**Background**

Our 1U network switches run day and night in data centres. When a fan fails, a technician must replace it from the rear aisle while the switch keeps working. We need a hot-swap fan module that draws air through the switch from the port side and blows it into the aisle.

**Goals**

- Carry off 200 W at a 15 K air rise, with the switch resisting by 200 Pa; still do so with any one motor stopped.
- Draw at most 50 W at 12 V. The host sets and reads each motor's speed.
- Come out with one hand and no tool, at 15 N finger force or less.
- When locked in, withstand 100 N of pull and 50 N sideways at the grip.
- Pushed in upside down with 100 N, stop before the connector touches anything.
- Keep a 12 mm finger, pressed with 30 N, off the rotors.
- Shield the bay's mouth: earthed on all four sides, no opening longer than 8 mm.
- Weigh at most 300 g.

**Constraints**

- Bay: 82.5 mm wide, 41.3 high, 90 deep to a bulkhead that is solid in a strip 12 wide down its middle and open for air beside it. The module may stand out 25 mm.
- Bay roof: a locking slot on the centreline, 2 wide and 5 long, its outer edge 84 from the bulkhead.
- Bulkhead: a round-ended guide slot 5.7 x 10.3 high, centred in the width, 5 below mid-height, clear for 20 behind.
- Socket: 4.5 behind the bulkhead's face, taking 7.5 of a 1.6 mm card edge, 23 high, at mid-height. The card's outer face is 3.25 from the right wall, seen from the aisle. The socket may not take the insertion push.
- Exhaust air reaches 55 °C. Moulded plastics meet UL 94 V-0.
- 50,000 a year. We mould, stamp and assemble; we don't wind motors, and mouldings must leave the tool without needing machining.

**Design reasoning**

**What the bay and the heat ask for**

At 55 °C air weighs about 1.08 kg/m³, so the flow is 200 / (1.08 × 1005 × 15) = 12.3 l/s, against 200 Pa. The other hard cases are a yank on a locked module, a module pushed in upside down, and a finger on the intake.

**1. Enough pressure from a 40 mm high duct**

The bay's height limits an axial fan to 40 mm square, and its width takes two. Their axes are 41.2 apart, so the body is 81.2 wide with 0.65 left at each wall.

- One rotor per duct is the simple choice. Two in series are estimated at 15 l/s free and 650 Pa shut off. Even if one rotor keeps all of that flow and half the pressure, on a straight fan curve two single-rotor ducts give 2 × 15 × (1 − 200/325) = 11.5 l/s. That falls short, with nothing in reserve for a stopped motor.
- Two rotors in series per duct give 2 × 15 × (1 − 200/650) = 21 l/s. I take this.

The inlet rotor turns at 17,000 rpm. The outlet rotor turns the other way at 13,000 and converts the swirl into pressure. The motors keep these speeds without a signal from the host, but are rated for 10% more, 18,700 and 14,300 rpm, which the host calls up when one stops. Three fixed vanes stand between them and also carry the motors and leads. Each stack is 32 + 3 + 28 = 63 mm long.

**2. Rotors that run close without touching**

The impellers are 35 mm across in a 35.6 mm bore. Draft widens the bore, so the tip gap grows from about 0.36 to 0.54 mm. Frames, vane rings and impellers are PBT-GF30, which stays stiff beside a warm motor. Each motor sits on a 2.5 mm floor. Its critical speed there is estimated at 24,000 rpm, still to be tested against the 18,700 that the inlet motor can reach.

**3. A lock that one hand can open**

- A snap arm moulded into the bezel needs no extra piece. At 11 mm long and 1.5 thick, sinking 1.75 mm strains it by 1.5 × 1.5 × 1.75 / 11² = 3.3%, too much for repeated use of PC-ABS.
- A sliding lever with its own spring has no such limit. I take this.

The lever carries a 0.8 mm stainless pawl that stands 1.75 mm into the roof slot. The lever travels 2.6 mm, so the pawl ends 0.85 mm clear. A 36° ramp on the pawl pushes the lever down during insertion.

The spring has 0.4 mm wire, a 2.7 mm mean diameter and 13 active coils: 80,000 × 0.4⁴ / (8 × 2.7³ × 13) = 1.0 N/mm. Compressed from 15 to 11.3 mm it holds 3.7 N, and 6.3 N when pressed. Pressing at the nose tilts the lever in its guides, and friction brings the force to an estimated 10 to 12 N.

The thumb presses the lever toward a fixed finger rest. The pressed lever lies 2.3 mm below the pad's top edge, which gives the thumb something to pull on.

**4. A pull that doesn't end in plastic hooks**

The chassis pushes the pawl back against the steel grille, whose middle 14 mm has no cells. The grille rests on the fan stacks, and eight tie screws run from the end cap to the bezel. Of their 85 mm, 13 + 63 + 0.5 is clamped and 8.5 enters the bezel. Separate screws at each joint would need a thread in every housing.

**5. Shielding without choking the exhaust**

The grille is 0.5 mm zinc-plated steel. Its 4 mm hexagons on a 4.5 mm pitch are (4/4.5)² = 79% open. Four flanges carry conductive foam strips 1 mm high, which the bay squeezes to 0.65. A spring-steel clip at the top right adds a bare metal contact.

**6. Finding the socket, and refusing the wrong way up**

A tapered post on the end cap enters the bulkhead slot 3 mm before the card edge reaches the same depth. Its nose gathers 1.6 mm a side; the cap can stray 1.45. Upside down, the post meets solid bulkhead with the card still 3 mm short of it. A 3 mm stop rib takes the insertion push instead of the socket.

**7. Sixteen leads outside the air**

Four motors need four leads each. Running the left stack's leads straight across would put them in front of the right fan's intake. They go down a hollow divider and along a groove under the cap instead. The board stands on edge in a tray on the right, and one film covers it and the leads.

**Making, at 50,000 a year**

- Bezel, lever, end cap: moulded PC-ABS V0. They need draft and cored thick places, and bezel and end cap also side slides; the lever is moulded over the pawl.
- Frames, vane rings, impellers: moulded PBT-GF30 V0, drawn along the axis, so blades may not overlap. The inlet frame also needs slides for its waist. That no moulding needs machining is for the mould maker to confirm.
- Grille and earth clip: progressive dies. The grille needs corner reliefs and gaps where the strip carries it.
- Pawl: blanked with rounded corners, then tumbled.
- Gaskets, film, labels: cut from strip or sheet.
- Board: 1.6 mm FR4, etched, with parts on one side and a bevelled card edge.
- Bought: motors, whose speeds without a signal are set by their maker, and tie screws with a standard thread and head in a special length. The spring is coiled from music wire.

**Assembly**

1. Bond the motors into their frames. Press and bond on the impellers with an anvil under the shaft, so the bearings take no load. Balance with putty.
2. Put the spring on the lever and both into the bezel from behind; close with clip and grille.
3. Set the outlet frames on the grille, key the vane rings to them and add the inlet frames, laying each motor's leads in their groove on the way.
4. Add the end cap with the leads hanging out of it; drive the eight screws.
5. Solder the leads to the loose board, heat-stake it in its tray, and press the leads into their grooves.
6. Stick on film, gaskets and labels.

**Check against the brief**

- 200 W at 15 K: to be tested; estimated 21 l/s against 12.3.
- One motor stopped: marginal, estimated at 12.3 l/s against 12.3; to be tested. At the normal speeds it would be missed if a faster rotor is lost. Counting half the flow and half the pressure for the lone rotor, which also has to blow through a stopped one, the estimate there is 10.4 + 2.9 = 13 l/s, less if the faster rotor is the one lost. Pressure goes with speed squared, so the slower one alone holds 650 × 13² / (13² + 17²) = 240 Pa and adds 7.5 × (1 − 200/240) = 1.2 l/s, 11.6 in all. So the host calls up the 10% that the motors have in reserve: the intact stack alone then gives 16.5 × (1 − 200/787) = 12.3 l/s, at 3 × 11 × 1.1³ = 44 W. The lone slower rotor then holds 240 × 1.1² = 290 Pa, so no air runs back past it. Losses in guard and grille aren't counted and must be worked out; a reserve of 14% would give 17.1 × (1 − 200/845) = 13 l/s at 49 W. With a whole stack stopped, air runs back through it and the target is missed. The brief asks for one stopped motor, so I add no flaps.
- Power: met in running, 4 × 11 = 44 W, also without a signal, if the host raises the speed only when a motor has stopped; all four raised would draw 59 W. The starting draw isn't shown; the motors' maker must limit it. Each motor has its own speed and tachometer leads.
- One hand, no tool: met. 15 N: to be tested; 10 to 12 N estimated for the lever. The pull against gaskets, earth clip and socket isn't worked out yet, and may call for softer foam.
- 100 N pull: to be tested. The pawl's face sees 100 / (0.8 × 1.35) = 93 MPa, which is safe against a yield of about 205. The doubtful place is the grille between the stacks, where the pawl's rounded back edge meets only about 0.2 mm of flat plate before the bend. If it dents, the pawl's back must reach lower.
- 50 N sideways: to be tested. The handle sees 50 × 14.2 / 27 = 26 MPa at its finger hollow, but the cored column behind it also twists; if a sum shows too much stress, its core must be shallower.
- Upside down: met, card 3 mm clear; the post's tip sees 100 / 11 = 9 MPa.
- Finger: the guard's openings pass less than 9 mm and the rotors lie 10 mm behind, so reach is met. At the guard's centre two crossed ribs share the 30 N, and each sees 15 × 39 / (4 × 5) = 29 MPa, against about 50 at yield; a push on the ring between ribs is to be tested.
- Shield: met. Cells measure 4.6 mm across corners; the longest gap, from the earth clip's stem round the corner to the side gasket, is 6.7.
- Mass: met, about 240 g, of which motors are 84 and screws about 37.
- Bay and projection: met in nominal size. The module stands out 21.1 mm of 25, label included. The lock's end play is only 0.45 mm, 0.25 of it in the lever's guides, so the tolerances along the stack have to be added up and the stop rib set to suit.
- V-0: open until the moulding grades are listed for it at the thinnest walls, about 1 mm. Continuous running at 55 °C: to be tested, with the bearings' life to be stated by the motors' maker.

design.py (build123d, millimetres) builds the pieces and their assembly, and ends with product, the parts list, where each made piece names the folder of its shop programs. Its other words: bodies: what moves as one, the first standing still; joins: how the copies of a body hold; joints: a tree, each at 0 in the pose drawn; flexible: thin and springy; stops: copies that meet at the end of a range; springs: their two ends; cables: drawn only; order: each copy with the way it comes from, and how far; show: about six seconds of the product at work; stands: false if it is held, hung or bolted down; mounted: what a wall, door or bench holds; set: formed after fitting; part_of: the larger machine; yearly: how many are made in a year; spec: the ratings, loads, sizes and flows of such a product; tools: tool points with their payload.

FILE: design.py
"""Hot-swap fan module for a 1U switch: two counter-rotating fan stacks behind a latching bezel."""
from math import cos, radians, sin, tan

from build123d import *


DRAFT = 0.6

# The bay is the maker's own, 82.5 x 41.3: it squeezes the gaskets by 35% and the earth clip by 0.25, and takes the pawl 1.75 deep
# Its walls end at a bulkhead, which takes the guide post with 0.15 of play and meets the end cap's stop; behind a window in it, the socket takes 7.5 of the card

# Fan stack (fan 40: 40 mm square, holes 32 apart)
FAN, FAN_R, FAN_PITCH, HOLE_PITCH, HOLE_D = 40, 4, 41.2, 32, 3.5
OUTLET_L, RING_L, INLET_L = 32, 3, 28
WAIST, FLANGE_T, TUBE_D, BELL_L, BELL_D = 38.5, 4.2, 6.5, 5, 43.5
OUTLET_W, OUTLET_R, SEAM, PANEL_W, PANEL_DEPTH = 38.9, 3.3, 7.5, 30, 0.1
KEY_W, KEY_L, NICK_X, NICK_W, NICK_L, NICK_DEPTH = 21, 1.2, 8, 3.6, 1.7, 0.8
BORE, MOUTH, OUTLET_WALL, PLENUM, LAND_W = 35.6, 38, 1.1, 4, 10.6
HUB_D, BASE_T, BOSS_D, BOSS_H, WEB_T, WEB_H = 21, 2.5, 11, 4.5, 1.5, 3
LEAD_ANGLE, LEAD_WEB, LEAD_R, GROOVE_W, GROOVE_DEPTH, NOTCH_R = 30, 6.6, 8, 4.4, 1.1, 19.9  # a groove takes four leads side by side
GATE_R, GATE_HOLE = 7.3, 4  # the frames' sprue stubs stand in a hole of the vane ring

# Motors and impellers
BEARING_D, SHAFT_D, DRIVER_D, STATOR_D, CUP_D, CUP_Z, CUP_L = 8, 3, 18.6, 14, 17.6, 6.5, 17.5
PEG_D, PEG_L, PEG_PITCH, VOLTS, MOTOR_WATTS = 2, 0.7, 10, 12, 11
RESERVE = 1.1  # the host raises the speed by this when a motor has stopped
IMPELLER_D, IMPELLER_Z, IMPELLER_L, HUB_TOP, HUB_DRAFT = 35, 6, 19.5, 1.5, 1
HUB_RIBS, HUB_RIB_D, CRUSH, POCKETS, POCKET_R, POCKET = 6, 1.4, 0.04, 10, 6.8, (1.4, 2.6, 0.6)
BLADE_ROOT, BLADE_TIP, CAMBER, BLADE_START = 2.5, 1.7, 0.35, 65  # thicknesses along the axis
SHUT_OFF = 5  # lean of the mould's parting beside each blade
INLET_BLADES = dict(count=5, wrap=48, lead_z=16.2, trail_z=0.2)
OUTLET_BLADES = dict(count=4, wrap=40, lead_z=1.4, trail_z=15)

# Grille, earth clip, gaskets, labels
SHEET, BEND_R, RIM, RELIEF = 0.5, 0.5, 5.5, 1.7
CELL, CELL_PITCH, FIELD_IN, FIELD_OUT, FIELD_Y = 4, 4.5, 7, 36, 16
SCREW_HOLE, CARRIER_GAP, LONG_GASKET = 3.2, 5, 77.6
CLIP_T, CLIP_R, CLIP_X, CLIP_STEM, CLIP_HEAD, CLIP_KNEE = 0.08, 0.64, 35, 3.8, 7, 19
CLIP_RISE, CLIP_FALL, CLIP_UP, CLIP_DOWN, CLIP_NECK = 25, 23, 2.8, 2.5, 1.5
CLIP_FOOT, CLIP_PINCH, CLIP_PLAY, TIP_NOTCH = (6, 5), 0.04, 0.3, 2
GASKET_W, GASKET_T, TOP_GASKET, SIDE_GASKET, GASKET_X = 4.8, 1, 68, 36.6, -4
STACK_LABEL, HANDLE_LABEL, LABEL_T, LABEL_Y = (10.4, 41, 0.5), (12.8, 12.8, 1), 0.1, 18.5  # width, length, corner

# Bezel
BEZEL_L, LIP_T, LIP_W, LIP_H, CORNER_R = 12.5, 1.5, 79.8, 39.8, 3
SHELL_W, SHELL_H, ROOF_W, OPENING_W, OPENING_H, FLARE = 79, 39, 70.6, 74, 34, 5
RIB_W, RIB_PITCH, SCREW_BOSS_D = 1.3, 6.8, 6.2
HEADER_W, HEADER_Y, COLUMN_LEFT, COLUMN_RIGHT = 14.6, 12.8, -7, -1.9
HANDLE_TOP, HANDLE_END, PAD, PAD_T, SLOT_W, SLOT_L = 5, 28.7, 14.4, 2.8, 1.2, 5.9
PILOT_D, GUIDE_W, GUIDE_Y = 2.4, 3.4, 18.3
HANDLE_BOTTOM, REST_T, REST_RIGHT = -11.2, 1.8, 5  # the finger rest under the lever

# Latch
LEVER_W, LEVER_H, LEVER_Y, LEVER_WALL, FIN_T, EJECTOR_PAD = 8.7, 14, 0.5, 1.3, 3, (0.9, 2.2)
PAWL_T, PAWL_TIP, PAWL_FACE, PAWL_RAMP, PAWL_R = 0.8, 22.4, 4.3, 36, 0.4
TRAVEL, PLAY = 2.6, 0.25
PAWL_FOOT, ANCHOR_D, ANCHORS = 9, 1.5, ((3.6, 11.2), (3.6, 15))
SPRING_D, SPRING_WIRE, SPRING_Z, SPRING_L, SPRING_FREE = 3.1, 0.4, 7, 11.3, 15

# End cap and board
CAP_W, CAP_H, CAP_L, CAP_R = 79.6, 39.2, 13, 2.5
CAP_WALL, FACE_T, GUARD_T, GUARD_SIZE, GUARD_RING, GUARD_RIB = 1.3, 2, 5, 35.4, 20, 1.2
POST_W, POST_H, POST_Y, POST_L, POST_NOSE, POST_TAPER, POST_WALL = 5.4, 10, -5, 18, 5, 18, 1.2
STOP_W, STOP_H, STOP_L = 2.4, 16, 3
TRAY_H, TONGUE_L, COVER_T, COVER_FRONT, COVER_REAR = 26.2, 6.5, 0.2, 43.5, 5  # from the cap's face; tray and cover end short of the socket
WAY_H, WAY_R, WAY_START, WAY_W = 39.4, 3.7, -4.5, 8.6  # the left stack's leads pass under the cap
BOARD_X, BOARD_T, BOARD_L, BOARD_H, BOARD_GAP, BOARD_CHAMFER, BEVEL, BEVEL_L = 36.4, 1.6, 24.5, 23, 3.5, 1.5, 20, 1.5
STUD_D, STUD_HOLE, STUD_HEAD, STUD_HEAD_T, STUDS = 2, 2.2, 3.4, 0.6, ((6.2, 8.8), (17.5, 8.8), (17.5, -8.8))  # from the cap's mouth
PAD_U, PAD_V, PAD_PITCH, PAD_ROW, PAD_HOLE, WINDOW = 4.8, -9.2, 2.1, 2.6, 0.7, (9.8, 8.3)  # where the leads are soldered
SCREW_D, SCREW_L, WIRE_D = 2.9, 85, 1  # AWG 26 leads; the screws have a standard head and thread, in a length made to order

STACK_L = OUTLET_L + RING_L + INLET_L
WIDTH = FAN_PITCH + FAN
AXIS_Z = FAN / 2 + GASKET_T
SPRING_FOOT = 0.05 - GUIDE_Y  # on the guide's drafted floor
PARTING = BEZEL_L - LIP_T
FAN_X = (-FAN_PITCH / 2, FAN_PITCH / 2)
SCREWS = [(x + i * HOLE_PITCH / 2, j * HOLE_PITCH / 2) for x in FAN_X for i in (-1, 1) for j in (-1, 1)]
UP, RIGHT = (Align.CENTER, Align.MIN), (Align.MIN, Align.CENTER)


def polar(r, angle):
    return r * cos(radians(angle)), r * sin(radians(angle))


def drafted(plan, start, end, draft=DRAFT, mode=Mode.ADD):
    """Extrudes a sketch along z: full size at start, drafted toward end."""
    solid = extrude(plan.sketch, abs(end - start), taper=draft, mode=Mode.PRIVATE)
    add(Pos(0, 0, start) * (solid if end > start else solid.mirror(Plane.XY)), mode=mode)


# ---- Fan stack: each piece has z along its axis, from the end at the vane ring

def spider(lead_angle):
    """Hub and three fixed vanes, the wide one for the leads."""
    with BuildSketch() as plan:
        Circle(HUB_D / 2)
        with PolarLocations(0, 3, lead_angle):
            Rectangle(BORE / 2 + 0.4, WEB_T, align=RIGHT)
        Rectangle(BORE / 2 + 0.4, LEAD_WEB, rotation=lead_angle, align=RIGHT)
    return plan.sketch


def lead_slot(lead_angle):
    with BuildSketch() as plan, PolarLocations(LEAD_R, 1, lead_angle):
        RectangleRounded(2, GROOVE_W, 0.3)
    return plan.sketch


def lead_groove(lead_angle):
    with BuildSketch() as plan, PolarLocations(LEAD_R, 1, lead_angle):
        Rectangle(NOTCH_R - LEAD_R + 0.5, GROOVE_W, align=RIGHT)
    return plan.sketch


def lead_notch():
    """Where the leads pass a flange."""
    (x, y), half = polar(NOTCH_R + GROOVE_DEPTH, LEAD_ANGLE), GROOVE_W / 2
    with BuildSketch() as plan:
        Polygon((x - 5, y - half), (x + 3, y - half - 0.2), (x + 3, y + half + 0.2), (x - 5, y + half), align=None)
        Circle(NOTCH_R, mode=Mode.SUBTRACT)
    return plan.sketch


def motor_base(lead_angle):
    """The seat of a motor on its webs. Its thick floor keeps the rocking of the motor above the running speed."""
    with BuildPart() as base:
        extrude(spider(lead_angle), WEB_H)
        with BuildSketch(Plane.XY.offset(BASE_T)):
            Circle(HUB_D / 2 - 1.2)
        extrude(amount=WEB_H, mode=Mode.SUBTRACT)
        with BuildSketch(Plane.XY.offset(BASE_T)):
            Circle(BOSS_D / 2)
        extrude(amount=BOSS_H - BASE_T, taper=1)
        Hole(BEARING_D / 2 + 0.06, BOSS_H)
        extrude(lead_slot(lead_angle), BASE_T, mode=Mode.SUBTRACT)
    return base.part


def make_inlet_frame():
    far, reach = INLET_L - FLANGE_T, HOLE_PITCH / 2
    with BuildSketch() as holes, GridLocations(HOLE_PITCH, HOLE_PITCH, 2, 2):
        Circle(HOLE_D / 2)
    with BuildPart() as frame:
        with BuildSketch():
            RectangleRounded(FAN, FAN, FAN_R)
        extrude(amount=INLET_L)
        with BuildSketch(Plane.XZ):  # waist between the flanges, rising to the bell mouth
            Polygon((WAIST / 2, FLANGE_T), (FAN, FLANGE_T - 0.6), (FAN, far + 0.6), (BELL_D / 2, far), (WAIST / 2, far - BELL_L), align=None)
        revolve(axis=Axis.Z, mode=Mode.SUBTRACT)
        with BuildSketch(Plane.XY.offset(1)):  # corner tubes, each on a neck
            with GridLocations(HOLE_PITCH, HOLE_PITCH, 2, 2):
                Circle(TUBE_D / 2)
            a, b = (reach + v for v in polar(TUBE_D / 2, 165))
            with PolarLocations(0, 4):
                Polygon((a, b), (a - 1, b - 4), (b - 4, a - 1), (b, a), align=None)
            with Locations((0, -FAN / 2)):  # land under the label
                Trapezoid(LAND_W, 2, 95, align=UP)
        extrude(amount=INLET_L - 2)
        with BuildSketch(Plane.XZ):  # bore
            Polygon((0, 0), (BORE / 2, 0), (BORE / 2 + far * tan(radians(DRAFT)), far), (MOUTH / 2, INLET_L), (0, INLET_L), align=None)
        revolve(axis=Axis.Z, mode=Mode.SUBTRACT)
        add(motor_base(LEAD_ANGLE))
        for end in (0, INLET_L):
            drafted(holes, end, INLET_L / 2, mode=Mode.SUBTRACT)
        extrude(lead_notch(), INLET_L, mode=Mode.SUBTRACT)
        extrude(lead_groove(LEAD_ANGLE), GROOVE_DEPTH, mode=Mode.SUBTRACT)  # for this motor's leads
    return frame.part


def make_outlet_frame():
    fall = (OUTLET_L - SEAM) * tan(radians(DRAFT))
    inside, throat = OUTLET_W - 2 * (OUTLET_WALL + fall), OUTLET_L - PLENUM
    with BuildSketch() as outline:
        RectangleRounded(OUTLET_W, OUTLET_W, OUTLET_R)
    with BuildSketch() as panel, Locations((0, OUTLET_W / 2 - PANEL_DEPTH - fall)):  # slightly sunk, from the seam forward
        Rectangle(PANEL_W, 2, align=UP)
    with BuildSketch() as land:  # under the label
        with Locations((0, FAN / 2 - 1)):
            Rectangle(LAND_W, 2)
    with BuildSketch() as plenum:
        RectangleRounded(inside + 0.2, inside + 0.2, OUTLET_R - OUTLET_WALL)
    with BuildSketch() as corner:  # cored out
        toe = (BORE / 2 + OUTLET_WALL + 0.1) * 2 ** 0.5 - inside / 2
        Polygon((inside / 2, toe), (inside / 2, inside / 2), (toe, inside / 2), align=None)
        fillet(corner.vertices().sort_by_distance((FAN, FAN))[0], OUTLET_R - OUTLET_WALL)
        fillet(corner.vertices().sort_by_distance((FAN, FAN))[-2:], 0.9)
    with BuildPart() as frame:
        drafted(outline, SEAM, OUTLET_L)
        drafted(outline, SEAM, 0)
        drafted(panel, OUTLET_L, SEAM, mode=Mode.SUBTRACT)
        drafted(land, SEAM, OUTLET_L - LABEL_Y)
        drafted(land, SEAM, 0)
        with BuildSketch(Plane.XZ):  # bore
            Polygon((0, 0), (BORE / 2, 0), (BORE / 2 + throat * tan(radians(DRAFT)), throat), (0, throat), align=None)
        revolve(axis=Axis.Z, mode=Mode.SUBTRACT)
        drafted(plenum, OUTLET_L, throat, mode=Mode.SUBTRACT)
        with PolarLocations(0, 4):
            drafted(corner, throat, 2, mode=Mode.SUBTRACT)
        add(motor_base(-LEAD_ANGLE))
        with BuildSketch():  # seats for the vane ring's keys
            Rectangle(KEY_W + 0.2, FAN + 1)
            Circle(BORE / 2 - 0.1, mode=Mode.SUBTRACT)
        extrude(amount=KEY_L, mode=Mode.SUBTRACT)
        with BuildSketch(Plane.XZ.offset(NICK_DEPTH - OUTLET_W / 2)), GridLocations(2 * NICK_X, 0, 2, 1):
            Polygon((-NICK_W / 2, KEY_L), (NICK_W / 2, KEY_L), (0, KEY_L + NICK_L), align=None)
        extrude(amount=-1, mode=Mode.SUBTRACT)
        with GridLocations(HOLE_PITCH, HOLE_PITCH, 2, 2):
            Hole(HOLE_D / 2, PLENUM)
    return frame.part


def make_vane_ring():
    """z = 0 at the inlet frame."""
    with BuildPart() as ring:
        with BuildSketch():
            RectangleRounded(FAN, FAN, FAN_R)
            Circle(BORE / 2, mode=Mode.SUBTRACT)
            add(spider(-LEAD_ANGLE))
            add([lead_slot(-LEAD_ANGLE), lead_notch().mirror(Plane.XZ)], mode=Mode.SUBTRACT)
            Circle(BEARING_D / 2, mode=Mode.SUBTRACT)
            with PolarLocations(GATE_R, 1, 180 - LEAD_ANGLE):
                Circle(GATE_HOLE / 2, mode=Mode.SUBTRACT)
            with GridLocations(HOLE_PITCH, HOLE_PITCH, 2, 2):
                Circle(HOLE_D / 2, mode=Mode.SUBTRACT)
        extrude(amount=RING_L)
        with BuildSketch(Plane.XY.offset(RING_L)):  # keys
            Rectangle(KEY_W, FAN)
            Circle(BORE / 2, mode=Mode.SUBTRACT)
        extrude(amount=KEY_L - 0.1)
        extrude(lead_groove(-LEAD_ANGLE), GROOVE_DEPTH, mode=Mode.SUBTRACT)  # for the outlet motor's leads
    return ring.part


def blade_stations(count, wrap, lead_z, trail_z):
    """(angle, height) from leading to trailing edge; the camber steepens the blade on the way."""
    return [(-wrap * s, lead_z + (trail_z - lead_z) * s * (1 - CAMBER + CAMBER * s)) for s in (0, 0.25, 0.5, 0.75, 1)]


def blade_loft(blades, under=False):
    """One blade, lofted through radial sections; or all that lies under its middle, with leaning sides for the mould to shut on."""
    root, tip, lean = HUB_D / 2 - 0.8, IMPELLER_D / 2 + 0.5, tan(radians(SHUT_OFF))
    stations = blade_stations(**blades)
    with BuildPart() as blade:
        for angle, z in stations:
            with BuildSketch(Plane.XZ.rotated((0, 0, angle))):
                if under:
                    Polygon((root, -1), (tip + (z + 1) * lean, -1), (tip, z), (root, z), align=None)
                else:
                    Polygon((root, z - BLADE_ROOT / 2), (tip, z - BLADE_TIP / 2), (tip, z + BLADE_TIP / 2), (root, z + BLADE_ROOT / 2), align=None)
        loft()
        if under:  # a wedge below the blade's high edge
            angle, z = max(stations, key=lambda station: station[1])
            with BuildSketch(Plane.XZ.rotated((0, 0, angle))):
                Polygon((root, -1), (tip + (z + 1) * lean, -1), (tip, z), (IMPELLER_D / 2, z - BLADE_TIP / 2), (root, z - BLADE_ROOT / 2), align=None)
            extrude(amount=z + 1, dir=(*polar(lean, angle + (-90 if angle else 90)), -1))
    return blade.part


def impeller(blades):
    """Turns anticlockwise about z: the inlet one at 17000 rpm, the outlet one at 13000."""
    depth, lean = IMPELLER_L - HUB_TOP, IMPELLER_L * tan(radians(HUB_DRAFT))
    with BuildPart() as blade:
        add(blade_loft(blades))
        Cylinder(IMPELLER_D / 2, IMPELLER_L, align=(Align.CENTER, *UP), mode=Mode.INTERSECT)
    with BuildPart() as pad:  # under a blade the hub is drafted the other way
        add(blade_loft(blades, under=True))
        Cone(HUB_D / 2 + 0.05, HUB_D / 2 + 0.05 + lean, IMPELLER_L, align=(Align.CENTER, *UP), mode=Mode.INTERSECT)
    with BuildPart() as wheel:
        with BuildSketch(Plane.XZ) as section:
            seat = CUP_D / 2 + 0.03
            Polygon((seat + depth * tan(radians(HUB_DRAFT)), 0), (HUB_D / 2, 0), (HUB_D / 2 - lean, IMPELLER_L), (0, IMPELLER_L), (0, depth), (seat, depth), align=None)
            fillet(section.vertices().sort_by_distance((HUB_D / 2, IMPELLER_L))[0], 2)
        revolve(axis=Axis.Z)
        with PolarLocations(0, blades["count"], BLADE_START):
            add(blade.part)
            add(pad.part)
        with BuildSketch(Plane.XY.offset(depth)), GridLocations(PEG_PITCH, 0, 2, 1):  # driving pegs, which end within the cup's top
            Circle(PEG_D / 2)
        extrude(amount=-PEG_L)
        with BuildSketch(Plane.XY.offset(depth)), PolarLocations((CUP_D + HUB_RIB_D) / 2 - CRUSH, HUB_RIBS):  # crush ribs centre the hub on the cup
            Circle(HUB_RIB_D / 2)
        extrude(amount=0.5 - depth, taper=0.5)
        with BuildSketch(Plane.XY.offset(IMPELLER_L)), PolarLocations(POCKET_R, POCKETS):  # for balancing putty, which also goes between the ribs
            RectangleRounded(*POCKET[:2], 0.4)
        extrude(amount=-POCKET[2], mode=Mode.SUBTRACT)
    return wheel.part


def make_inlet_impeller():
    return impeller(INLET_BLADES)


def make_outlet_impeller():
    return impeller(OUTLET_BLADES)


def make_motor_stator():
    """Bearing tube, driver and winding of the bought motor. The tube is open at its foot, where an anvil reaches the shaft."""
    with BuildPart() as stator:
        with BuildSketch(Plane.XZ):
            top = CUP_Z + CUP_L - 1.5
            Polygon((SHAFT_D / 2 + 0.03, 0.3), (BEARING_D / 2, 0.3), (BEARING_D / 2, BOSS_H), (DRIVER_D / 2, BOSS_H), (DRIVER_D / 2, BOSS_H + 1), (STATOR_D / 2, BOSS_H + 1),
                    (STATOR_D / 2, top - 1), (BEARING_D / 2, top - 1), (BEARING_D / 2, top + 0.4), (SHAFT_D / 2 + 0.03, top + 0.4), align=None)
        revolve(axis=Axis.Z)
    return stator.part


def make_motor_rotor():
    """Shaft, cup and magnet of the bought motor."""
    with BuildPart() as rotor:
        with BuildSketch(Plane.XZ):
            top, magnet = CUP_Z + CUP_L, STATOR_D / 2 + 0.3
            Polygon((0, 2), (SHAFT_D / 2, 2), (SHAFT_D / 2, top - 1), (magnet, top - 1), (magnet, CUP_Z), (CUP_D / 2, CUP_Z), (CUP_D / 2, top), (0, top), align=None)
        revolve(axis=Axis.Z)
        with GridLocations(PEG_PITCH, 0, 2, 1):
            Hole(PEG_D / 2 + 0.05, 2 * top)
    return rotor.part


# ---- Front: each piece has y up and z toward the aisle, from the bezel's back

def honeycomb():
    """The cells as faces: whole hexagons, cut short at the rim of each field."""
    row = CELL_PITCH * cos(radians(30))
    corner = FIELD_OUT - 1.5 * CELL_PITCH
    half = [(FIELD_IN, FIELD_Y), (corner, FIELD_Y), (corner, FIELD_Y + 1.2), (FIELD_OUT, FIELD_Y - 2.7)]
    with BuildSketch() as cells:
        with Locations([((i + j % 2 / 2) * CELL_PITCH, j * row) for i in range(1, 9) for j in range(-4, 5)]):
            RegularPolygon(CELL / 2, 6, major_radius=False, rotation=90)
        Polygon(*[(x, -y) for x, y in half], *half[::-1], align=None, mode=Mode.INTERSECT)
        mirror(about=Plane.YZ)
    return [face for face in cells.faces() if face.area > 3]


def make_grille():
    outer = BEND_R + SHEET
    with BuildPart() as grille:
        for plane, span, length in ((Plane.YZ, FAN, WIDTH), (Plane.XZ, WIDTH, FAN)):  # two channels, crossed
            with BuildSketch(plane):
                with Locations((0, -RIM)):
                    RectangleRounded(span, 2 * RIM, outer)
                    RectangleRounded(span - 2 * SHEET, 2 * (RIM - SHEET), BEND_R, mode=Mode.SUBTRACT)
                Rectangle(span, 2 * RIM, mode=Mode.INTERSECT)
            extrude(amount=length / 2 - RELIEF, both=True)
        with Locations((CLIP_X, FAN / 2, 0)):  # notch for the earth clip's stem
            Box(CLIP_STEM + 2 * CLIP_PLAY, 2 * (outer + SHEET), 2 * RELIEF, mode=Mode.SUBTRACT)
        with Locations((CLIP_X + CLIP_PLAY, FAN / 2, -RIM)):  # and for its tip
            Box(CLIP_HEAD + 4 * CLIP_PLAY, 2 * outer, 2 * TIP_NOTCH, mode=Mode.SUBTRACT)
        with GridLocations(WIDTH, 0, 2, 1):  # where the strip carried it
            Box(2 * outer, CARRIER_GAP, 2 * RIM, mode=Mode.SUBTRACT)
        with BuildSketch():
            add(honeycomb())
            with Locations(SCREWS):
                Circle(SCREW_HOLE / 2)
        extrude(amount=-SHEET, mode=Mode.SUBTRACT)
    return grille.part

def make_earth_clip():
    """A T-shaped spring finger. Its tip is tucked below the grille's top flange, so that the bay's mouth meets a ramp; the corner screw clamps its foot."""
    hole_x, hole_y = SCREWS[-1]
    with BuildPart() as clip:
        with BuildSketch(Plane.ZY):
            with BuildLine():
                stem = Line((CLIP_T / 2, hole_y), (CLIP_T / 2, CLIP_KNEE))
                knee = JernArc(stem @ 1, stem % 1, CLIP_R + CLIP_T / 2, 90 - CLIP_RISE)
                rise = PolarLine(knee @ 1, CLIP_UP, direction=knee % 1)
                crest = JernArc(rise @ 1, rise % 1, CLIP_R + CLIP_T / 2, CLIP_RISE + CLIP_FALL)
                PolarLine(crest @ 1, CLIP_DOWN, direction=crest % 1)
            trace(line_width=CLIP_T)
        extrude(amount=WIDTH / 2, both=True)
        with BuildSketch(Plane.XZ):  # the T
            tip, neck = clip.part.bounding_box().min.Z - 0.1, (rise @ (CLIP_NECK / CLIP_UP)).X
            with Locations((CLIP_X, (tip + neck) / 2)):
                RectangleRounded(CLIP_HEAD, neck - tip, 0.8)
            with Locations((CLIP_X, neck)):
                Rectangle(CLIP_STEM, RIM, align=UP)
        extrude(amount=-FAN, mode=Mode.INTERSECT)
        with BuildSketch(), Locations((CLIP_X - CLIP_STEM / 2, hole_y)):  # foot
            RectangleRounded(*CLIP_FOOT, 1, align=RIGHT)
        extrude(amount=CLIP_T)
        with Locations((hole_x, hole_y)):
            Hole(SCREW_HOLE / 2, 1)
    return clip.part

def make_bezel():
    flare = 2 * PARTING * tan(radians(FLARE))
    with BuildSketch() as shell:
        RectangleRounded(SHELL_W, SHELL_H, CORNER_R)
    with BuildSketch() as roof:
        Rectangle(ROOF_W, LIP_H)
    with BuildSketch() as duct:
        Rectangle(OPENING_W + flare, OPENING_H + flare)
    with BuildSketch() as ribs:
        with Locations([(x, y * (OPENING_H + 1.8) / 2) for x in FAN_X for y in (-1, 1)]), GridLocations(RIB_PITCH, 0, 3, 1):
            Rectangle(RIB_W, 1.8)
        with GridLocations(OPENING_W + 1.8, RIB_PITCH, 2, 3):
            Rectangle(1.8, RIB_W)
    with BuildSketch() as bosses:
        with GridLocations(FAN_PITCH + HOLE_PITCH + SCREW_BOSS_D, HOLE_PITCH + SCREW_BOSS_D, 2, 2):
            RectangleRounded(2 * SCREW_BOSS_D, 2 * SCREW_BOSS_D, SCREW_BOSS_D / 2)
        Rectangle(SHELL_W - 2.6, SHELL_H - 2.6, mode=Mode.INTERSECT)
    with BuildSketch() as column:  # with a header above and below, for the inner screws and the latch guides
        with GridLocations(0, 2 * HEADER_Y + 10, 1, 2):
            RectangleRounded(HEADER_W, 10, 2)
        with Locations((COLUMN_LEFT, 0)):
            Rectangle(COLUMN_RIGHT - COLUMN_LEFT, OPENING_H, align=RIGHT)
        Rectangle(FAN, SHELL_H - 2, mode=Mode.INTERSECT)
    with BuildSketch() as guides:
        with GridLocations(0, HEADER_Y + GUIDE_Y - 1, 1, 2):
            Rectangle(GUIDE_W + 0.2, GUIDE_Y - HEADER_Y + 1)
    with BuildSketch() as coring:
        with Locations(((COLUMN_LEFT + COLUMN_RIGHT) / 2, 0)):
            RectangleRounded(2.4, 2 * HEADER_Y, 1)
    with BuildSketch() as rest, Locations((COLUMN_RIGHT - 1, HANDLE_BOTTOM + REST_T / 2)):  # the lever is squeezed toward it
        RectangleRounded(REST_RIGHT - COLUMN_RIGHT + 1, REST_T, 0.6, align=RIGHT)
    with BuildSketch() as pilots, Locations(SCREWS):
        Circle(PILOT_D / 2)
    with BuildSketch() as slot:
        with Locations((0, LIP_H / 2 - 1)):
            Rectangle(SLOT_W + 0.1, 3)
    with BuildPart() as bezel:
        drafted(shell, PARTING, 0, 1.5)
        drafted(roof, PARTING, 0)
        drafted(duct, 0, PARTING, FLARE, Mode.SUBTRACT)
        with BuildSketch(Plane.XY.offset(PARTING)):
            RectangleRounded(LIP_W, LIP_H, CORNER_R)
            Rectangle(OPENING_W, OPENING_H, mode=Mode.SUBTRACT)
        extrude(amount=LIP_T)
        fillet(bezel.faces().sort_by(Axis.Z)[-1].outer_wire().edges(), 0.7)
        for inner in (ribs, bosses, column):
            drafted(inner, PARTING, 0)
        extrude(Pos(0, 0, PARTING) * column.sketch, LIP_T)
        with BuildSketch(Plane.XZ.offset(-HANDLE_TOP)):  # handle
            Polygon((COLUMN_LEFT, BEZEL_L), (COLUMN_RIGHT, BEZEL_L), (COLUMN_RIGHT + 0.15, HANDLE_END), (COLUMN_LEFT, HANDLE_END), align=None)
        extrude(amount=HANDLE_TOP - HANDLE_BOTTOM)
        drafted(rest, HANDLE_END, BEZEL_L)
        with BuildSketch(Plane.XY.offset(HANDLE_END)):
            RectangleRounded(PAD, PAD, 1.5)
        extrude(amount=PAD_T)
        fillet(bezel.faces().sort_by(Axis.Z)[-1].edges(), 0.5)
        with BuildSketch(Plane.YZ.offset(COLUMN_LEFT)), Locations(((HANDLE_TOP + HANDLE_BOTTOM) / 2, (BEZEL_L + HANDLE_END) / 2 + 0.5)):  # finger hollow
            RectangleRounded(HANDLE_TOP - HANDLE_BOTTOM - 4, HANDLE_END - BEZEL_L - 3, 1.5)
        extrude(amount=2, taper=2, mode=Mode.SUBTRACT)
        drafted(guides, 0, PARTING, 0.5, Mode.SUBTRACT)
        drafted(coring, 0, PARTING - 0.5, 1, Mode.SUBTRACT)
        drafted(slot, 0, SLOT_L, mode=Mode.SUBTRACT)
        drafted(pilots, 0, PARTING - 1, mode=Mode.SUBTRACT)
        with Locations((CLIP_X + 2, LIP_H / 2 - 2.6, 0)):  # seat of the earth clip
            Box(CLIP_FOOT[0] + 2.4, CLIP_FOOT[1] + 3, 2 * (CLIP_T - CLIP_PINCH), mode=Mode.SUBTRACT)
    return bezel.part


def pawl_outline():
    """(z, y): a steep face toward the aisle and a ramp toward the bay."""
    roof, front = LIP_H / 2 - 0.2, SLOT_L - PLAY
    ramp = PAWL_TIP - (PAWL_FACE - 0.6 - PLAY) * tan(radians(PAWL_RAMP))
    return [(1.5, PAWL_FOOT), (front, PAWL_FOOT), (front, roof), (PAWL_FACE, roof), (PAWL_FACE, PAWL_TIP), (PAWL_FACE - 0.6, PAWL_TIP),
            (PLAY, ramp), (PLAY, GUIDE_Y + 0.1), (1.5, GUIDE_Y + 0.1)]


def make_pawl():
    with BuildPart() as pawl:
        with BuildSketch(Plane.ZY) as plan:
            Polygon(*pawl_outline(), align=None)
            fillet(plan.vertices(), PAWL_R)
            with Locations(ANCHORS):
                Circle(ANCHOR_D / 2, mode=Mode.SUBTRACT)
        extrude(amount=PAWL_T / 2, both=True)
    return pawl.part


def make_lever():
    """Moulded over the pawl. The fin's shoulders meet the headers, its tongues run in the guides, and its back on the grille. The lower tongue is forked round the spring."""
    nose, front, tongue = HANDLE_END - 0.5, BEZEL_L - 0.2, PARTING - PLAY
    top, stop, bottom, seat = GUIDE_Y - 0.5, TRAVEL - HEADER_Y, TRAVEL + 0.5 - GUIDE_Y, SPRING_FOOT + SPRING_L
    with BuildPart() as lever:
        with BuildSketch(Plane.ZY) as side:
            with Locations((PLAY, LEVER_Y)):
                Rectangle(nose - PLAY, LEVER_H, align=RIGHT)
            fillet(side.vertices().group_by(Axis.X)[-1], 2)
        extrude(Pos(FIN_T / 2, 0, 0) * side.sketch, FIN_T - LEVER_W, taper=DRAFT)
        with BuildSketch(Plane.ZY) as fin:
            Polygon((PLAY, bottom), (tongue, bottom), (tongue, stop), (front, stop), (front, HEADER_Y), (tongue, HEADER_Y), (tongue, top), (PLAY, top), align=None)
            add(side.sketch_local)
            fillet(fin.vertices().sort_by_distance((front, LEVER_Y + LEVER_H / 2))[0], 1.5)
            with Locations((SPRING_Z, SPRING_FOOT)):
                Rectangle(SPRING_D + 2 * PLAY, SPRING_L, align=UP, mode=Mode.SUBTRACT)
        extrude(amount=FIN_T / 2, both=True)
        fillet(lever.faces().sort_by(Axis.X)[0].edges().filter_by_position(Axis.Z, front + 0.1, nose), 0.5)
        with BuildSketch(Plane.YZ.offset(LEVER_W - FIN_T / 2)) as hollow, Locations((LEVER_Y, (PLAY + nose) / 2)):  # hollow side, with a pad in each corner
            high, long = LEVER_H - 2 * LEVER_WALL, nose - PLAY - 2 * LEVER_WALL
            Rectangle(high - 2 * EJECTOR_PAD[0], long)
            Rectangle(high, long - 2 * EJECTOR_PAD[1])
            fillet(hollow.vertices(), 0.4)
        extrude(amount=FIN_T / 2 + 0.2 - LEVER_W, taper=1, mode=Mode.SUBTRACT)
        with BuildSketch(Plane.XZ.offset(-seat)), Locations((0, SPRING_Z)):  # spigot for the spring
            Circle(SPRING_D / 2 - SPRING_WIRE - 0.1)
        extrude(amount=4)
        add(make_pawl(), mode=Mode.SUBTRACT)
    return lever.part


def make_spring():
    with BuildPart() as spring:
        with BuildSketch():
            Circle(SPRING_D / 2)
            Circle(SPRING_D / 2 - SPRING_WIRE, mode=Mode.SUBTRACT)
        extrude(amount=SPRING_L)
    return spring.part


def gasket(length):
    """D-section along x, stuck down at z = 0."""
    with BuildPart() as strip:
        with BuildSketch(Plane.YZ):
            with BuildLine():
                Polyline((-GASKET_W / 2, GASKET_T / 2), (-GASKET_W / 2, 0), (GASKET_W / 2, 0), (GASKET_W / 2, GASKET_T / 2))
                ThreePointArc((GASKET_W / 2, GASKET_T / 2), (0, GASKET_T), (-GASKET_W / 2, GASKET_T / 2))
            make_face()
        extrude(amount=length / 2, both=True)
    return strip.part


def make_top_gasket():
    return gasket(TOP_GASKET)


def make_long_gasket():
    return gasket(LONG_GASKET)


def make_side_gasket():
    return gasket(SIDE_GASKET)


def label(width, length, radius):
    with BuildPart() as film:
        with BuildSketch():
            RectangleRounded(width, length, radius)
        extrude(amount=LABEL_T)
    return film.part


def make_stack_label():
    return label(*STACK_LABEL)


def make_handle_label():
    return label(*HANDLE_LABEL)


# ---- Rear: cap and cover have y up and z toward the aisle, from the cap's face

def guide_post(inset=0):
    """Its nose gathers 1.6 a side and leads the card by 3. Off centre, it stops a module that is upside down."""
    with BuildSketch() as plan, Locations((0, POST_Y)):
        SlotOverall(POST_H - 2 * inset, POST_W - 2 * inset, rotation=90)
    with BuildPart() as post:
        drafted(plan, CAP_WALL, POST_NOSE - POST_L)
        extrude(post.faces().sort_by(Axis.Z)[0], POST_NOSE - 3 * inset, taper=POST_TAPER)
    return post.part


def lead_way(thickness, start=WAY_START):
    """A band along the cap's underside, round its corner and up to the tray: inside the cap's surface, or outside if negative."""
    with BuildSketch() as band:
        for inset, mode in zip(sorted((0, thickness)), (Mode.ADD, Mode.SUBTRACT)):
            RectangleRounded(WIDTH - 2 * inset, WAY_H - 2 * inset, WAY_R - inset, mode=mode)
        with Locations((start, -BOARD_H / 2)):
            Rectangle(WIDTH, FAN, align=(Align.MIN, Align.MAX), mode=Mode.INTERSECT)
    return band.sketch


def make_end_cap(staked=True):
    """A room and a guard for each stack. Board and leads lie outside these rooms, in a tray on the right side and a groove below."""
    side, floor = WIDTH / 2, BOARD_X - CAP_WALL
    with BuildSketch() as outline:
        RectangleRounded(CAP_W, CAP_H, CAP_R)
    with BuildSketch() as room:
        RectangleRounded(CAP_W - 2 * CAP_WALL, CAP_H - 2 * CAP_WALL, CAP_R - CAP_WALL)
    with BuildSketch() as guards, Locations([(x, 0) for x in FAN_X]):
        Circle(GUARD_RING / 2 + GUARD_RIB / 2)
        Circle(GUARD_RING / 2 - GUARD_RIB / 2, mode=Mode.SUBTRACT)
        for angle in (45, -45):
            Rectangle(FAN + 2, GUARD_RIB, rotation=angle)
    with BuildSketch() as bosses:  # round the screws, joined to the walls
        boss = HOLE_D + 2 * CAP_WALL
        with GridLocations(FAN_PITCH + HOLE_PITCH + boss, HOLE_PITCH + boss, 2, 2):
            RectangleRounded(2 * boss, 2 * boss, boss / 2)
        with GridLocations(0, HOLE_PITCH + boss, 1, 2):
            RectangleRounded(FAN_PITCH - HOLE_PITCH + boss, 2 * boss, boss / 2 - 0.1)
        Rectangle(POST_W, CAP_H)  # divider
        with Locations((floor, 0)):  # floor of the tray
            Rectangle(side, CAP_H, align=RIGHT)
        with Locations((0, -WAY_H / 2)):  # floor of the groove
            Rectangle(side, GROOVE_DEPTH + POST_WALL, align=Align.MIN)
        RectangleRounded(CAP_W - CAP_WALL, CAP_H - CAP_WALL, CAP_R - CAP_WALL / 2, mode=Mode.INTERSECT)
    with BuildSketch() as shaft, Locations((0, -CAP_WALL - 0.1)):  # the divider is hollow, and takes the left stack's leads down to the groove
        Rectangle(POST_W - 2 * POST_WALL + 0.3, CAP_H)
    with BuildSketch() as holes, Locations(SCREWS):
        Circle(SCREW_HOLE / 2 + 0.1)
    with BuildSketch() as stop, Locations((0, POST_Y)):  # stands clear of the screw heads
        SlotOverall(STOP_H, STOP_W, rotation=90)
    with BuildSketch() as tray, Locations((floor, 0)):
        Rectangle(side + 1 - floor, TRAY_H, align=RIGHT)
    with BuildPart() as cap:
        drafted(outline, CAP_L, 0)
        drafted(room, CAP_L, FACE_T, mode=Mode.SUBTRACT)
        with BuildSketch(), Locations([(x, 0) for x in FAN_X]):
            RectangleRounded(GUARD_SIZE, GUARD_SIZE, 2)
        extrude(amount=FACE_T, mode=Mode.SUBTRACT)
        drafted(guards, 0, GUARD_T)
        drafted(bosses, 0, CAP_L)
        drafted(tray, 0, CAP_L)
        drafted(tray, 0, -TONGUE_L)  # backs the board under all its parts
        extrude(lead_way(GROOVE_DEPTH), CAP_L)
        drafted(stop, 0, -STOP_L)
        add(guide_post())
        add(guide_post(POST_WALL), mode=Mode.SUBTRACT)
        drafted(shaft, CAP_L, CAP_WALL, mode=Mode.SUBTRACT)
        drafted(holes, CAP_L, 0, mode=Mode.SUBTRACT)
        with BuildSketch(Plane.XZ):  # seat of the cover, behind a ramp that lifts the bay's edge over it
            lip = -COVER_REAR - 0.2
            Polygon((side, CAP_L), (side, lip), (side + COVER_T, lip), (side - 1, -TONGUE_L), (side + 2, -TONGUE_L), (side + 2, CAP_L), align=None)
        extrude(amount=CAP_H, both=True, mode=Mode.SUBTRACT)
        with BuildSketch(Plane.YZ.offset(BOARD_X)), Locations((0, CAP_L - CAP_WALL)):  # the board's pocket
            Rectangle(BOARD_H + 0.3, CAP_L + TONGUE_L, align=(Align.CENTER, Align.MAX))
        extrude(amount=side + 1 - BOARD_X, taper=-DRAFT, mode=Mode.SUBTRACT)
        u, v = lead_pad(1.5, 1.5)
        with Locations((floor, v, CAP_L - u)):  # window for the solder joints
            Box(3 * CAP_WALL, *WINDOW, mode=Mode.SUBTRACT)
        extrude(Pos(FAN_X[1], 0, CAP_L - BOARD_GAP) * lead_notch().mirror(Plane.XZ), BOARD_GAP, (0, 0, 1), mode=Mode.SUBTRACT)  # the right stack's leads come in
        extrude(Pos(0, 0, CAP_WALL) * lead_way(GROOVE_DEPTH, 0), WAY_W, mode=Mode.SUBTRACT)  # the left stack's groove
        spare = STUD_HEAD_T * (STUD_HEAD / STUD_D) ** 2
        with BuildSketch(Plane.YZ.offset(BOARD_X)), Locations([(v, CAP_L - u) for u, v in STUDS]):
            Circle(STUD_D / 2)
        extrude(amount=BOARD_T + (0 if staked else spare))
        if staked:
            with BuildSketch(Plane.YZ.offset(BOARD_X + BOARD_T)), Locations([(v, CAP_L - u) for u, v in STUDS]):
                Circle(STUD_HEAD / 2)
            extrude(amount=STUD_HEAD_T)
    return cap.part


def cover_outline():
    """(z, y) on the right side, down to the bend."""
    top, low, knee = TRAY_H / 2 - 0.2, 1 - HOLE_PITCH / 2, WAY_R - WAY_H / 2
    return [(0, knee), (0, -top), (-COVER_REAR, -top), (-COVER_REAR, top), (COVER_FRONT, top), (COVER_FRONT, low), (CAP_L, low), (CAP_L, knee)]


def make_lead_cover():
    """Self-adhesive insulating film over the board and all leads: along the right side, and round under the cap."""
    with BuildPart() as cover:
        with BuildSketch(Plane.ZY.offset(-WIDTH / 2)) as panel:
            Polygon(*cover_outline(), align=None)
            fillet(panel.vertices().filter_by(lambda corner: not 0 <= corner.X <= CAP_L), 1)
        extrude(amount=-COVER_T)
        extrude(lead_way(-COVER_T), CAP_L)
    return cover.part


def lead_pad(motor, core):
    """On the board, from the cap's mouth: a row for each motor, a column each for PWM, tachometer, ground and 12 V."""
    return PAD_U + core * PAD_PITCH, PAD_V + motor * PAD_ROW


def make_board():
    """x from the cap's mouth toward the card edge, y up, parts toward the cover. The pinout is the maker's own."""
    with BuildPart() as board:
        with BuildSketch() as plan:
            with Locations((BOARD_GAP, 0)):
                Rectangle(BOARD_L, BOARD_H, align=RIGHT)
            chamfer(plan.vertices().group_by(Axis.X)[-1], BOARD_CHAMFER)
            with Locations(STUDS):
                Circle(STUD_HOLE / 2, mode=Mode.SUBTRACT)
        extrude(amount=BOARD_T)
        edge = board.faces().sort_by(Axis.X)[-1]
        chamfer(edge.edges().filter_by(Axis.Y), BEVEL_L * tan(radians(BEVEL)), BEVEL_L, reference=edge)
    return board.part


def make_screw():
    """Pan-head screw for plastics, with a cross recess."""
    with BuildPart() as screw:
        with BuildSketch(Plane.XZ):
            Polygon((0, -SCREW_L), (0.3, -SCREW_L), (SCREW_D / 2, 2.3 - SCREW_L), (SCREW_D / 2, 0), (2.75, 0), (2.75, 1.4), (1.8, 2.4), (0, 2.4), align=None)
        revolve(axis=Axis.Z)
        with BuildSketch(Plane.XY.offset(2.4)):
            Rectangle(3, 0.7)
            Rectangle(0.7, 3)
        extrude(amount=-1.4, mode=Mode.SUBTRACT)
    return screw.part


def forward(x, y):
    """On the level of the fans' axes, with z toward the aisle."""
    return Location((x, y, AXIS_Z), (90, 0, 0))


def rearward(x, y):
    return Location((x, y, AXIS_Z), (-90, 0, 0))


def leads(motor):
    """A motor's four leads: through its base, out along the wide vane, back beside a corner tube, and outside the cap's rooms to the board."""
    left, inlet, pitch = motor < 2, motor % 2, WIRE_D + 0.05
    (ux, uz), joint, skin = polar(1, -LEAD_ANGLE), OUTLET_L + RING_L, GROOVE_DEPTH / 2
    start, way = (joint + BOSS_H, -1) if inlet else (OUTLET_L - BOSS_H, 1)
    groove, lane = joint - way * skin, NOTCH_R + WIRE_D / 2 + (not inlet) * pitch
    outer, bottom, rise = WIDTH / 2 - skin, AXIS_Z - WAY_H / 2 + skin, [0, 0, 1]
    for core, colour in enumerate(("brown", "yellow", "black", "red")):
        side = (core - 1.5) * pitch
        at = lambda r, y: [FAN_X[not left] + r * ux - side * uz, y, AXIS_Z + r * uz + side * ux]
        u, v = lead_pad(motor, core)
        y, z = STACK_L + u, AXIS_Z + v
        path = [(at(LEAD_R, start), [0, way, 0]), (at(LEAD_R, groove - way), [0, way, 0]), (at(LEAD_R + 1, groove), [ux, 0, uz]),
                (at(lane - skin, groove), [ux, 0, uz]), (at(lane, groove + skin), BACK), (at(lane, STACK_L - FLANGE_T), BACK)]
        if left:  # down the hollow divider, side by side along the groove, and up round the corner
            x, row, level = -inlet * pitch, y - (not inlet) * pitch, at(NOTCH_R + pitch, 0)[2]
            path += [([x, STACK_L, level], BACK), ([x, row - 1, level], BACK), ([x, row, level - 1], [0, 0, -1]), ([x, row, bottom + 1], [0, 0, -1]), ([x + 1, row, bottom], [1, 0, 0]),
                     ([WIDTH / 2 - WAY_R, row, bottom], [1, 0, 0]), ([outer, row, AXIS_Z - WAY_H / 2 + WAY_R], rise), ([outer, row, z - 2], rise)]
        else:  # up along the board's front edge, and over it
            x, row, level = outer - (3 - core) * pitch, STACK_L + CAP_WALL + skin + (not inlet) * pitch, z + core % 2 * pitch
            layer = outer - (core < 2) * pitch
            path += [(at(lane, STACK_L + CAP_WALL), BACK), ([x, row, AXIS_Z + PAD_V + PAD_ROW], rise), ([x, row, level - 1], rise),
                     ([layer, row + 0.8, level], BACK), ([layer, y - 0.8, level], BACK)]
        path += [([BOARD_X + BOARD_T + skin, y, z], [-1, 0, 0]), ([BOARD_X + BOARD_T, y, z], [-1, 0, 0])]
        yield {"d": WIRE_D, "finish": f"{colour} plastic", "through": [["frame", *point] for point in path]}

if __name__ == "__main__":
    front, rear = forward(0, -SHEET), forward(0, STACK_L + CAP_L)
    outlets = [forward(x, OUTLET_L) for x in FAN_X]
    inlets = [rearward(x, OUTLET_L + RING_L) for x in FAN_X]
    gasket_y = RIM - SHEET - GASKET_W / 2
    outlet_frame, vane_ring, inlet_frame = make_outlet_frame(), make_vane_ring(), make_inlet_frame()
    outlet_impeller, inlet_impeller, stator, rotor = make_outlet_impeller(), make_inlet_impeller(), make_motor_stator(), make_motor_rotor()
    side_gasket, stack_label, screw = make_side_gasket(), make_stack_label(), make_screw()
    assembly = Compound(children=[
        front * make_bezel(),  # Bezel-1
        front * make_lever(),  # Latch lever-1
        front * make_pawl(),  # Pawl-1
        Location((0, -SHEET - SPRING_Z, AXIS_Z + SPRING_FOOT)) * make_spring(),  # Latch spring-1
        front * make_grille(),  # Grille-1
        front * make_earth_clip(),  # Earth clip-1
        *[place * outlet_frame for place in outlets],  # Outlet frame
        *[forward(x, OUTLET_L + RING_L) * vane_ring for x in FAN_X],  # Vane ring
        *[place * inlet_frame for place in inlets],  # Inlet frame
        *[place * stator for place in inlets],  # Fan motor stator
        *[place * rotor for place in inlets],  # Fan motor rotor
        *[place * stator for place in outlets],  # Slow fan motor stator
        *[place * rotor for place in outlets],  # Slow fan motor rotor
        *[place * Pos(0, 0, IMPELLER_Z) * outlet_impeller for place in outlets],  # Outlet impeller
        *[place * Pos(0, 0, IMPELLER_Z) * inlet_impeller for place in inlets],  # Inlet impeller
        rear * make_end_cap(),  # End cap-1
        Plane((BOARD_X, STACK_L, AXIS_Z), (0, 1, 0), (1, 0, 0)).location * make_board(),  # Board-1
        rear * make_lead_cover(),  # Lead cover-1
        *[rearward(x, STACK_L + CAP_L) * Pos(0, -y) * screw for x, y in SCREWS],  # Tie screw
        Location((GASKET_X, gasket_y, AXIS_Z + FAN / 2)) * make_top_gasket(),  # Top gasket-1
        Location((0, gasket_y, AXIS_Z - FAN / 2), (180, 0, 0)) * make_long_gasket(),  # Long gasket-1
        *[Location((side * WIDTH / 2, gasket_y, AXIS_Z), (0, side * 90, 0)) * side_gasket for side in (-1, 1)],  # Side gasket
        *[Location((x, LABEL_Y + STACK_LABEL[1] / 2, AXIS_Z + FAN / 2)) * stack_label for x in FAN_X],  # Stack label
        front * Pos(0, 0, HANDLE_END + PAD_T) * make_handle_label(),  # Handle label-1
    ])

MOTOR, SLOW_MOTOR = (f"fan motor {VOLTS} V {MOTOR_WATTS} W, brushless outer rotor 17.6 x 24, {rpm} rpm without a signal, rated for {rpm * RESERVE:.0f} rpm at {MOTOR_WATTS * RESERVE ** 3:.1f} W, PWM and tachometer; a counter-rotating pair gives 2 x 16 CFM and 650 Pa without a signal" for rpm in (17000, 13000))
ROTORS = {f"{side} {end.lower()}": (f"{end} frame-{n}", f"{motor} stator-{n}", f"{motor} rotor-{n}", f"{end} impeller-{n}")
          for end, motor in (("Outlet", "Slow fan motor"), ("Inlet", "Fan motor")) for n, side in ((1, "left"), (2, "right"))}
BACK, FORTH = [0, 1, 0], [0, -1, 0]

def fan_unit(name):
    """Impeller and motor go into their frame through its mouth, and the three go in from behind. An anvil backs the shaft while the impeller is pressed on, so that the bearings take no load."""
    frame, stator, rotor, wheel = ROTORS[name]
    mouth = FORTH if "outlet" in name else BACK
    steps = [{"put": [frame]}, {"put": [stator, rotor], "from": mouth, "travel": 35}, {"put": [wheel], "from": mouth, "travel": 30}]
    return [{"group": name, "steps": steps}, {"put": [f"@{name}"], "from": BACK, "travel": 10}]


product = {
    "name": "Hot-swap fan module for a 1U switch",
    "yearly": 50000,
    "pieces": {
        "Bezel": {"folder": "bezel", "material": "PC-ABS V0", "finish": "#9c1f28 plastic"},
        "Latch lever": {"folder": "lever", "material": "PC-ABS V0", "finish": "#b4b6ba plastic"},
        "Pawl": {"folder": "pawl", "material": "stainless steel 304", "finish": "stainless steel"},
        "Latch spring": {"folder": "spring", "material": "spring steel", "finish": "steel"},
        "Grille": {"folder": "grille", "material": "steel DC01", "finish": "zinc steel"},
        "Earth clip": {"folder": "earth_clip", "material": "stainless spring steel 301", "finish": "stainless steel", "flexible": True},
        "Outlet frame": {"folder": "outlet_frame", "material": "PBT-GF30 V0", "finish": "#9c1f28 plastic"},
        "Vane ring": {"folder": "vane_ring", "material": "PBT-GF30 V0", "finish": "#1f3a60 plastic"},
        "Inlet frame": {"folder": "inlet_frame", "material": "PBT-GF30 V0", "finish": "black plastic"},
        "Outlet impeller": {"folder": "outlet_impeller", "material": "PBT-GF30 V0", "finish": "black plastic"},
        "Inlet impeller": {"folder": "inlet_impeller", "material": "PBT-GF30 V0", "finish": "black plastic"},
        "End cap": {"folder": "end_cap", "material": "PC-ABS V0", "finish": "black plastic", "set": True},
        "Board": {"folder": "board", "material": "FR4", "finish": "black"},
        "Lead cover": {"folder": "lead_cover", "material": "PC V0", "finish": "#55575a plastic"},
        "Top gasket": {"folder": "top_gasket", "material": "foam", "finish": "#8f8b85 fabric"},
        "Long gasket": {"folder": "long_gasket", "material": "foam", "finish": "#8f8b85 fabric"},
        "Side gasket": {"folder": "side_gasket", "material": "foam", "finish": "#8f8b85 fabric"},
        "Stack label": {"folder": "stack_label", "material": "PET", "finish": "white plastic"},
        "Handle label": {"folder": "handle_label", "material": "PET", "finish": "#c4c8d0 plastic"},
        "Fan motor stator": {"bought": MOTOR, "material": "steel and copper", "finish": "brass", "grams": 13},
        "Fan motor rotor": {"bought": MOTOR, "material": "steel", "finish": "zinc steel", "grams": 8},
        "Slow fan motor stator": {"bought": SLOW_MOTOR, "material": "steel and copper", "finish": "brass", "grams": 13},
        "Slow fan motor rotor": {"bought": SLOW_MOTOR, "material": "steel", "finish": "zinc steel", "grams": 8},
        "Tie screw": {"bought": f"TAPPING {SCREW_D}x{SCREW_L}", "finish": "blackened steel"},
    },
    "bodies": {"frame": ["Bezel-1"], "latch": ["Latch lever-1", "Pawl-1"], **{name: [rotor, wheel] for name, (_, _, rotor, wheel) in ROTORS.items()}},
    "joins": [
        ["Latch lever-1", "Pawl-1", "overmould"],
        ["End cap-1", "Board-1", "stake"],
        *[[wheel, rotor, "glue"] for _, _, rotor, wheel in ROTORS.values()],
        *[[frame, stator, "glue"] for frame, stator, _, _ in ROTORS.values()],
        *[["Lead cover-1", piece, "glue"] for piece in ("End cap-1", "Inlet frame-2")],
        *[[strip, "Grille-1", "glue"] for strip in ("Top gasket-1", "Long gasket-1", "Side gasket-1", "Side gasket-2")],  # conductive tape
        *[[f"Stack label-{n}", f"{end} frame-{n}", "glue"] for end in ("Inlet", "Outlet") for n in (1, 2)],
        ["Handle label-1", "Bezel-1", "glue"],
    ],
    "joints": [
        {"name": "latch", "type": "slide", "on": "frame", "moves": "latch", "at": [0, -SHEET - SPRING_Z, AXIS_Z], "axis": [0, 0, -1], "range": [0, TRAVEL]},
        *[{"name": name, "type": "hinge", "on": "frame", "moves": name, "at": [FAN_X["right" in name], OUTLET_L, AXIS_Z], "axis": FORTH if "outlet" in name else BACK} for name in ROTORS],
    ],
    "stops": [{"joint": "latch", "at": at, "between": ["Latch lever-1", "Bezel-1"]} for at in (0, TRAVEL)],
    "springs": [{"copy": "Latch spring-1", "from": ["frame", [0, -SHEET - SPRING_Z, AXIS_Z + SPRING_FOOT]], "to": ["latch", [0, -SHEET - SPRING_Z, AXIS_Z + SPRING_FOOT + SPRING_L]]}],
    "cables": [lead for motor in range(4) for lead in leads(motor)],
    "order": [
        {"put": ["Bezel-1"]},
        {"group": "lever", "steps": [{"put": ["Pawl-1"]}, {"put": ["Latch lever-1"], "from": [0, 0, -1], "travel": 15}, {"put": ["Latch spring-1"], "from": [0, 0, -1], "travel": 10}]},
        {"put": ["@lever"], "from": BACK, "travel": 35},
        {"put": ["Earth clip-1"], "from": BACK, "travel": 10},
        {"put": ["Grille-1"], "from": BACK, "travel": 10},
        *fan_unit("left outlet"), *fan_unit("right outlet"),
        {"put": ["Vane ring-1", "Vane ring-2"], "from": BACK, "travel": 10},
        *fan_unit("left inlet"), *fan_unit("right inlet"),
        {"put": ["End cap-1"], "from": BACK, "travel": 10},
        {"put": [f"Tie screw-{n + 1}" for n in range(len(SCREWS))], "from": BACK, "travel": SCREW_L + 5},
        # The leads are soldered into the loose board. Once it is staked, they are pressed into their grooves from outside
        {"put": ["Board-1"], "from": [1, 0, 0], "travel": 10},
        {"put": ["Lead cover-1"], "from": [1, 0, -1], "travel": 15},
        {"put": ["Top gasket-1", "Stack label-1", "Stack label-2"], "from": [0, 0, 1], "travel": 10},
        {"put": ["Long gasket-1"], "from": [0, 0, -1], "travel": 10},
        {"put": ["Side gasket-1"], "from": [-1, 0, 0], "travel": 10},
        {"put": ["Side gasket-2"], "from": [1, 0, 0], "travel": 10},
        {"put": ["Handle label-1"], "from": FORTH, "travel": 10},
    ],
    "show": [
        {"move": {"latch": TRAVEL}, "seconds": 1},
        {"move": {"latch": 0}, "seconds": 0.5},
        {"move": {name: 1100 if "outlet" in name else 1440 for name in ROTORS}, "seconds": 4.5, "steady": True},
    ],
    "stands": False,
    "part_of": "1U network switch",
    "mounted": ["Grille-1"],  # the bay holds it by the gaskets on the grille, and by the pawl
    "spec": {
        "volts": VOLTS, "watts": 4 * MOTOR_WATTS, "grams": 240,
        "mates": [["Inlet frame-1", "fan 40"]],
        "swap": {"pull": FORTH, "grip": "Bezel-1", "release": "latch", "tools": False},
        "air": {"in": BACK, "watts": 200, "rise": 15},
        "loads": [{"on": "Bezel-1", "newtons": 100, "way": FORTH, "at": [0, -SHEET - HANDLE_END, AXIS_Z]},
                  {"on": "Bezel-1", "newtons": 50, "way": [-1, 0, 0], "at": [0, -SHEET - HANDLE_END, AXIS_Z]},
                  {"on": "Bezel-1", "newtons": 50, "way": [0, 0, 1], "at": [REST_RIGHT / 2, -SHEET - (BEZEL_L + HANDLE_END) / 2, AXIS_Z + HANDLE_BOTTOM]},  # a squeeze
                  {"on": "End cap-1", "newtons": 30, "way": FORTH, "at": [FAN_X[0], STACK_L + CAP_L, AXIS_Z]},  # a finger on the guard
                  {"on": "End cap-1", "newtons": 100, "way": FORTH, "at": [0, STACK_L + CAP_L + POST_L, AXIS_Z + POST_Y]},  # pushed in upside down
                  {"on": "End cap-1", "newtons": 30, "way": [1, 0, 0], "at": [0, STACK_L + CAP_L + POST_L - POST_NOSE, AXIS_Z + POST_Y]},  # pushed in askew
                  {"joint": "latch", "newtons": 100}],
        "work": [{"drive": "latch", "by": "finger", "out": "latch", "travel": TRAVEL}],
    },
}
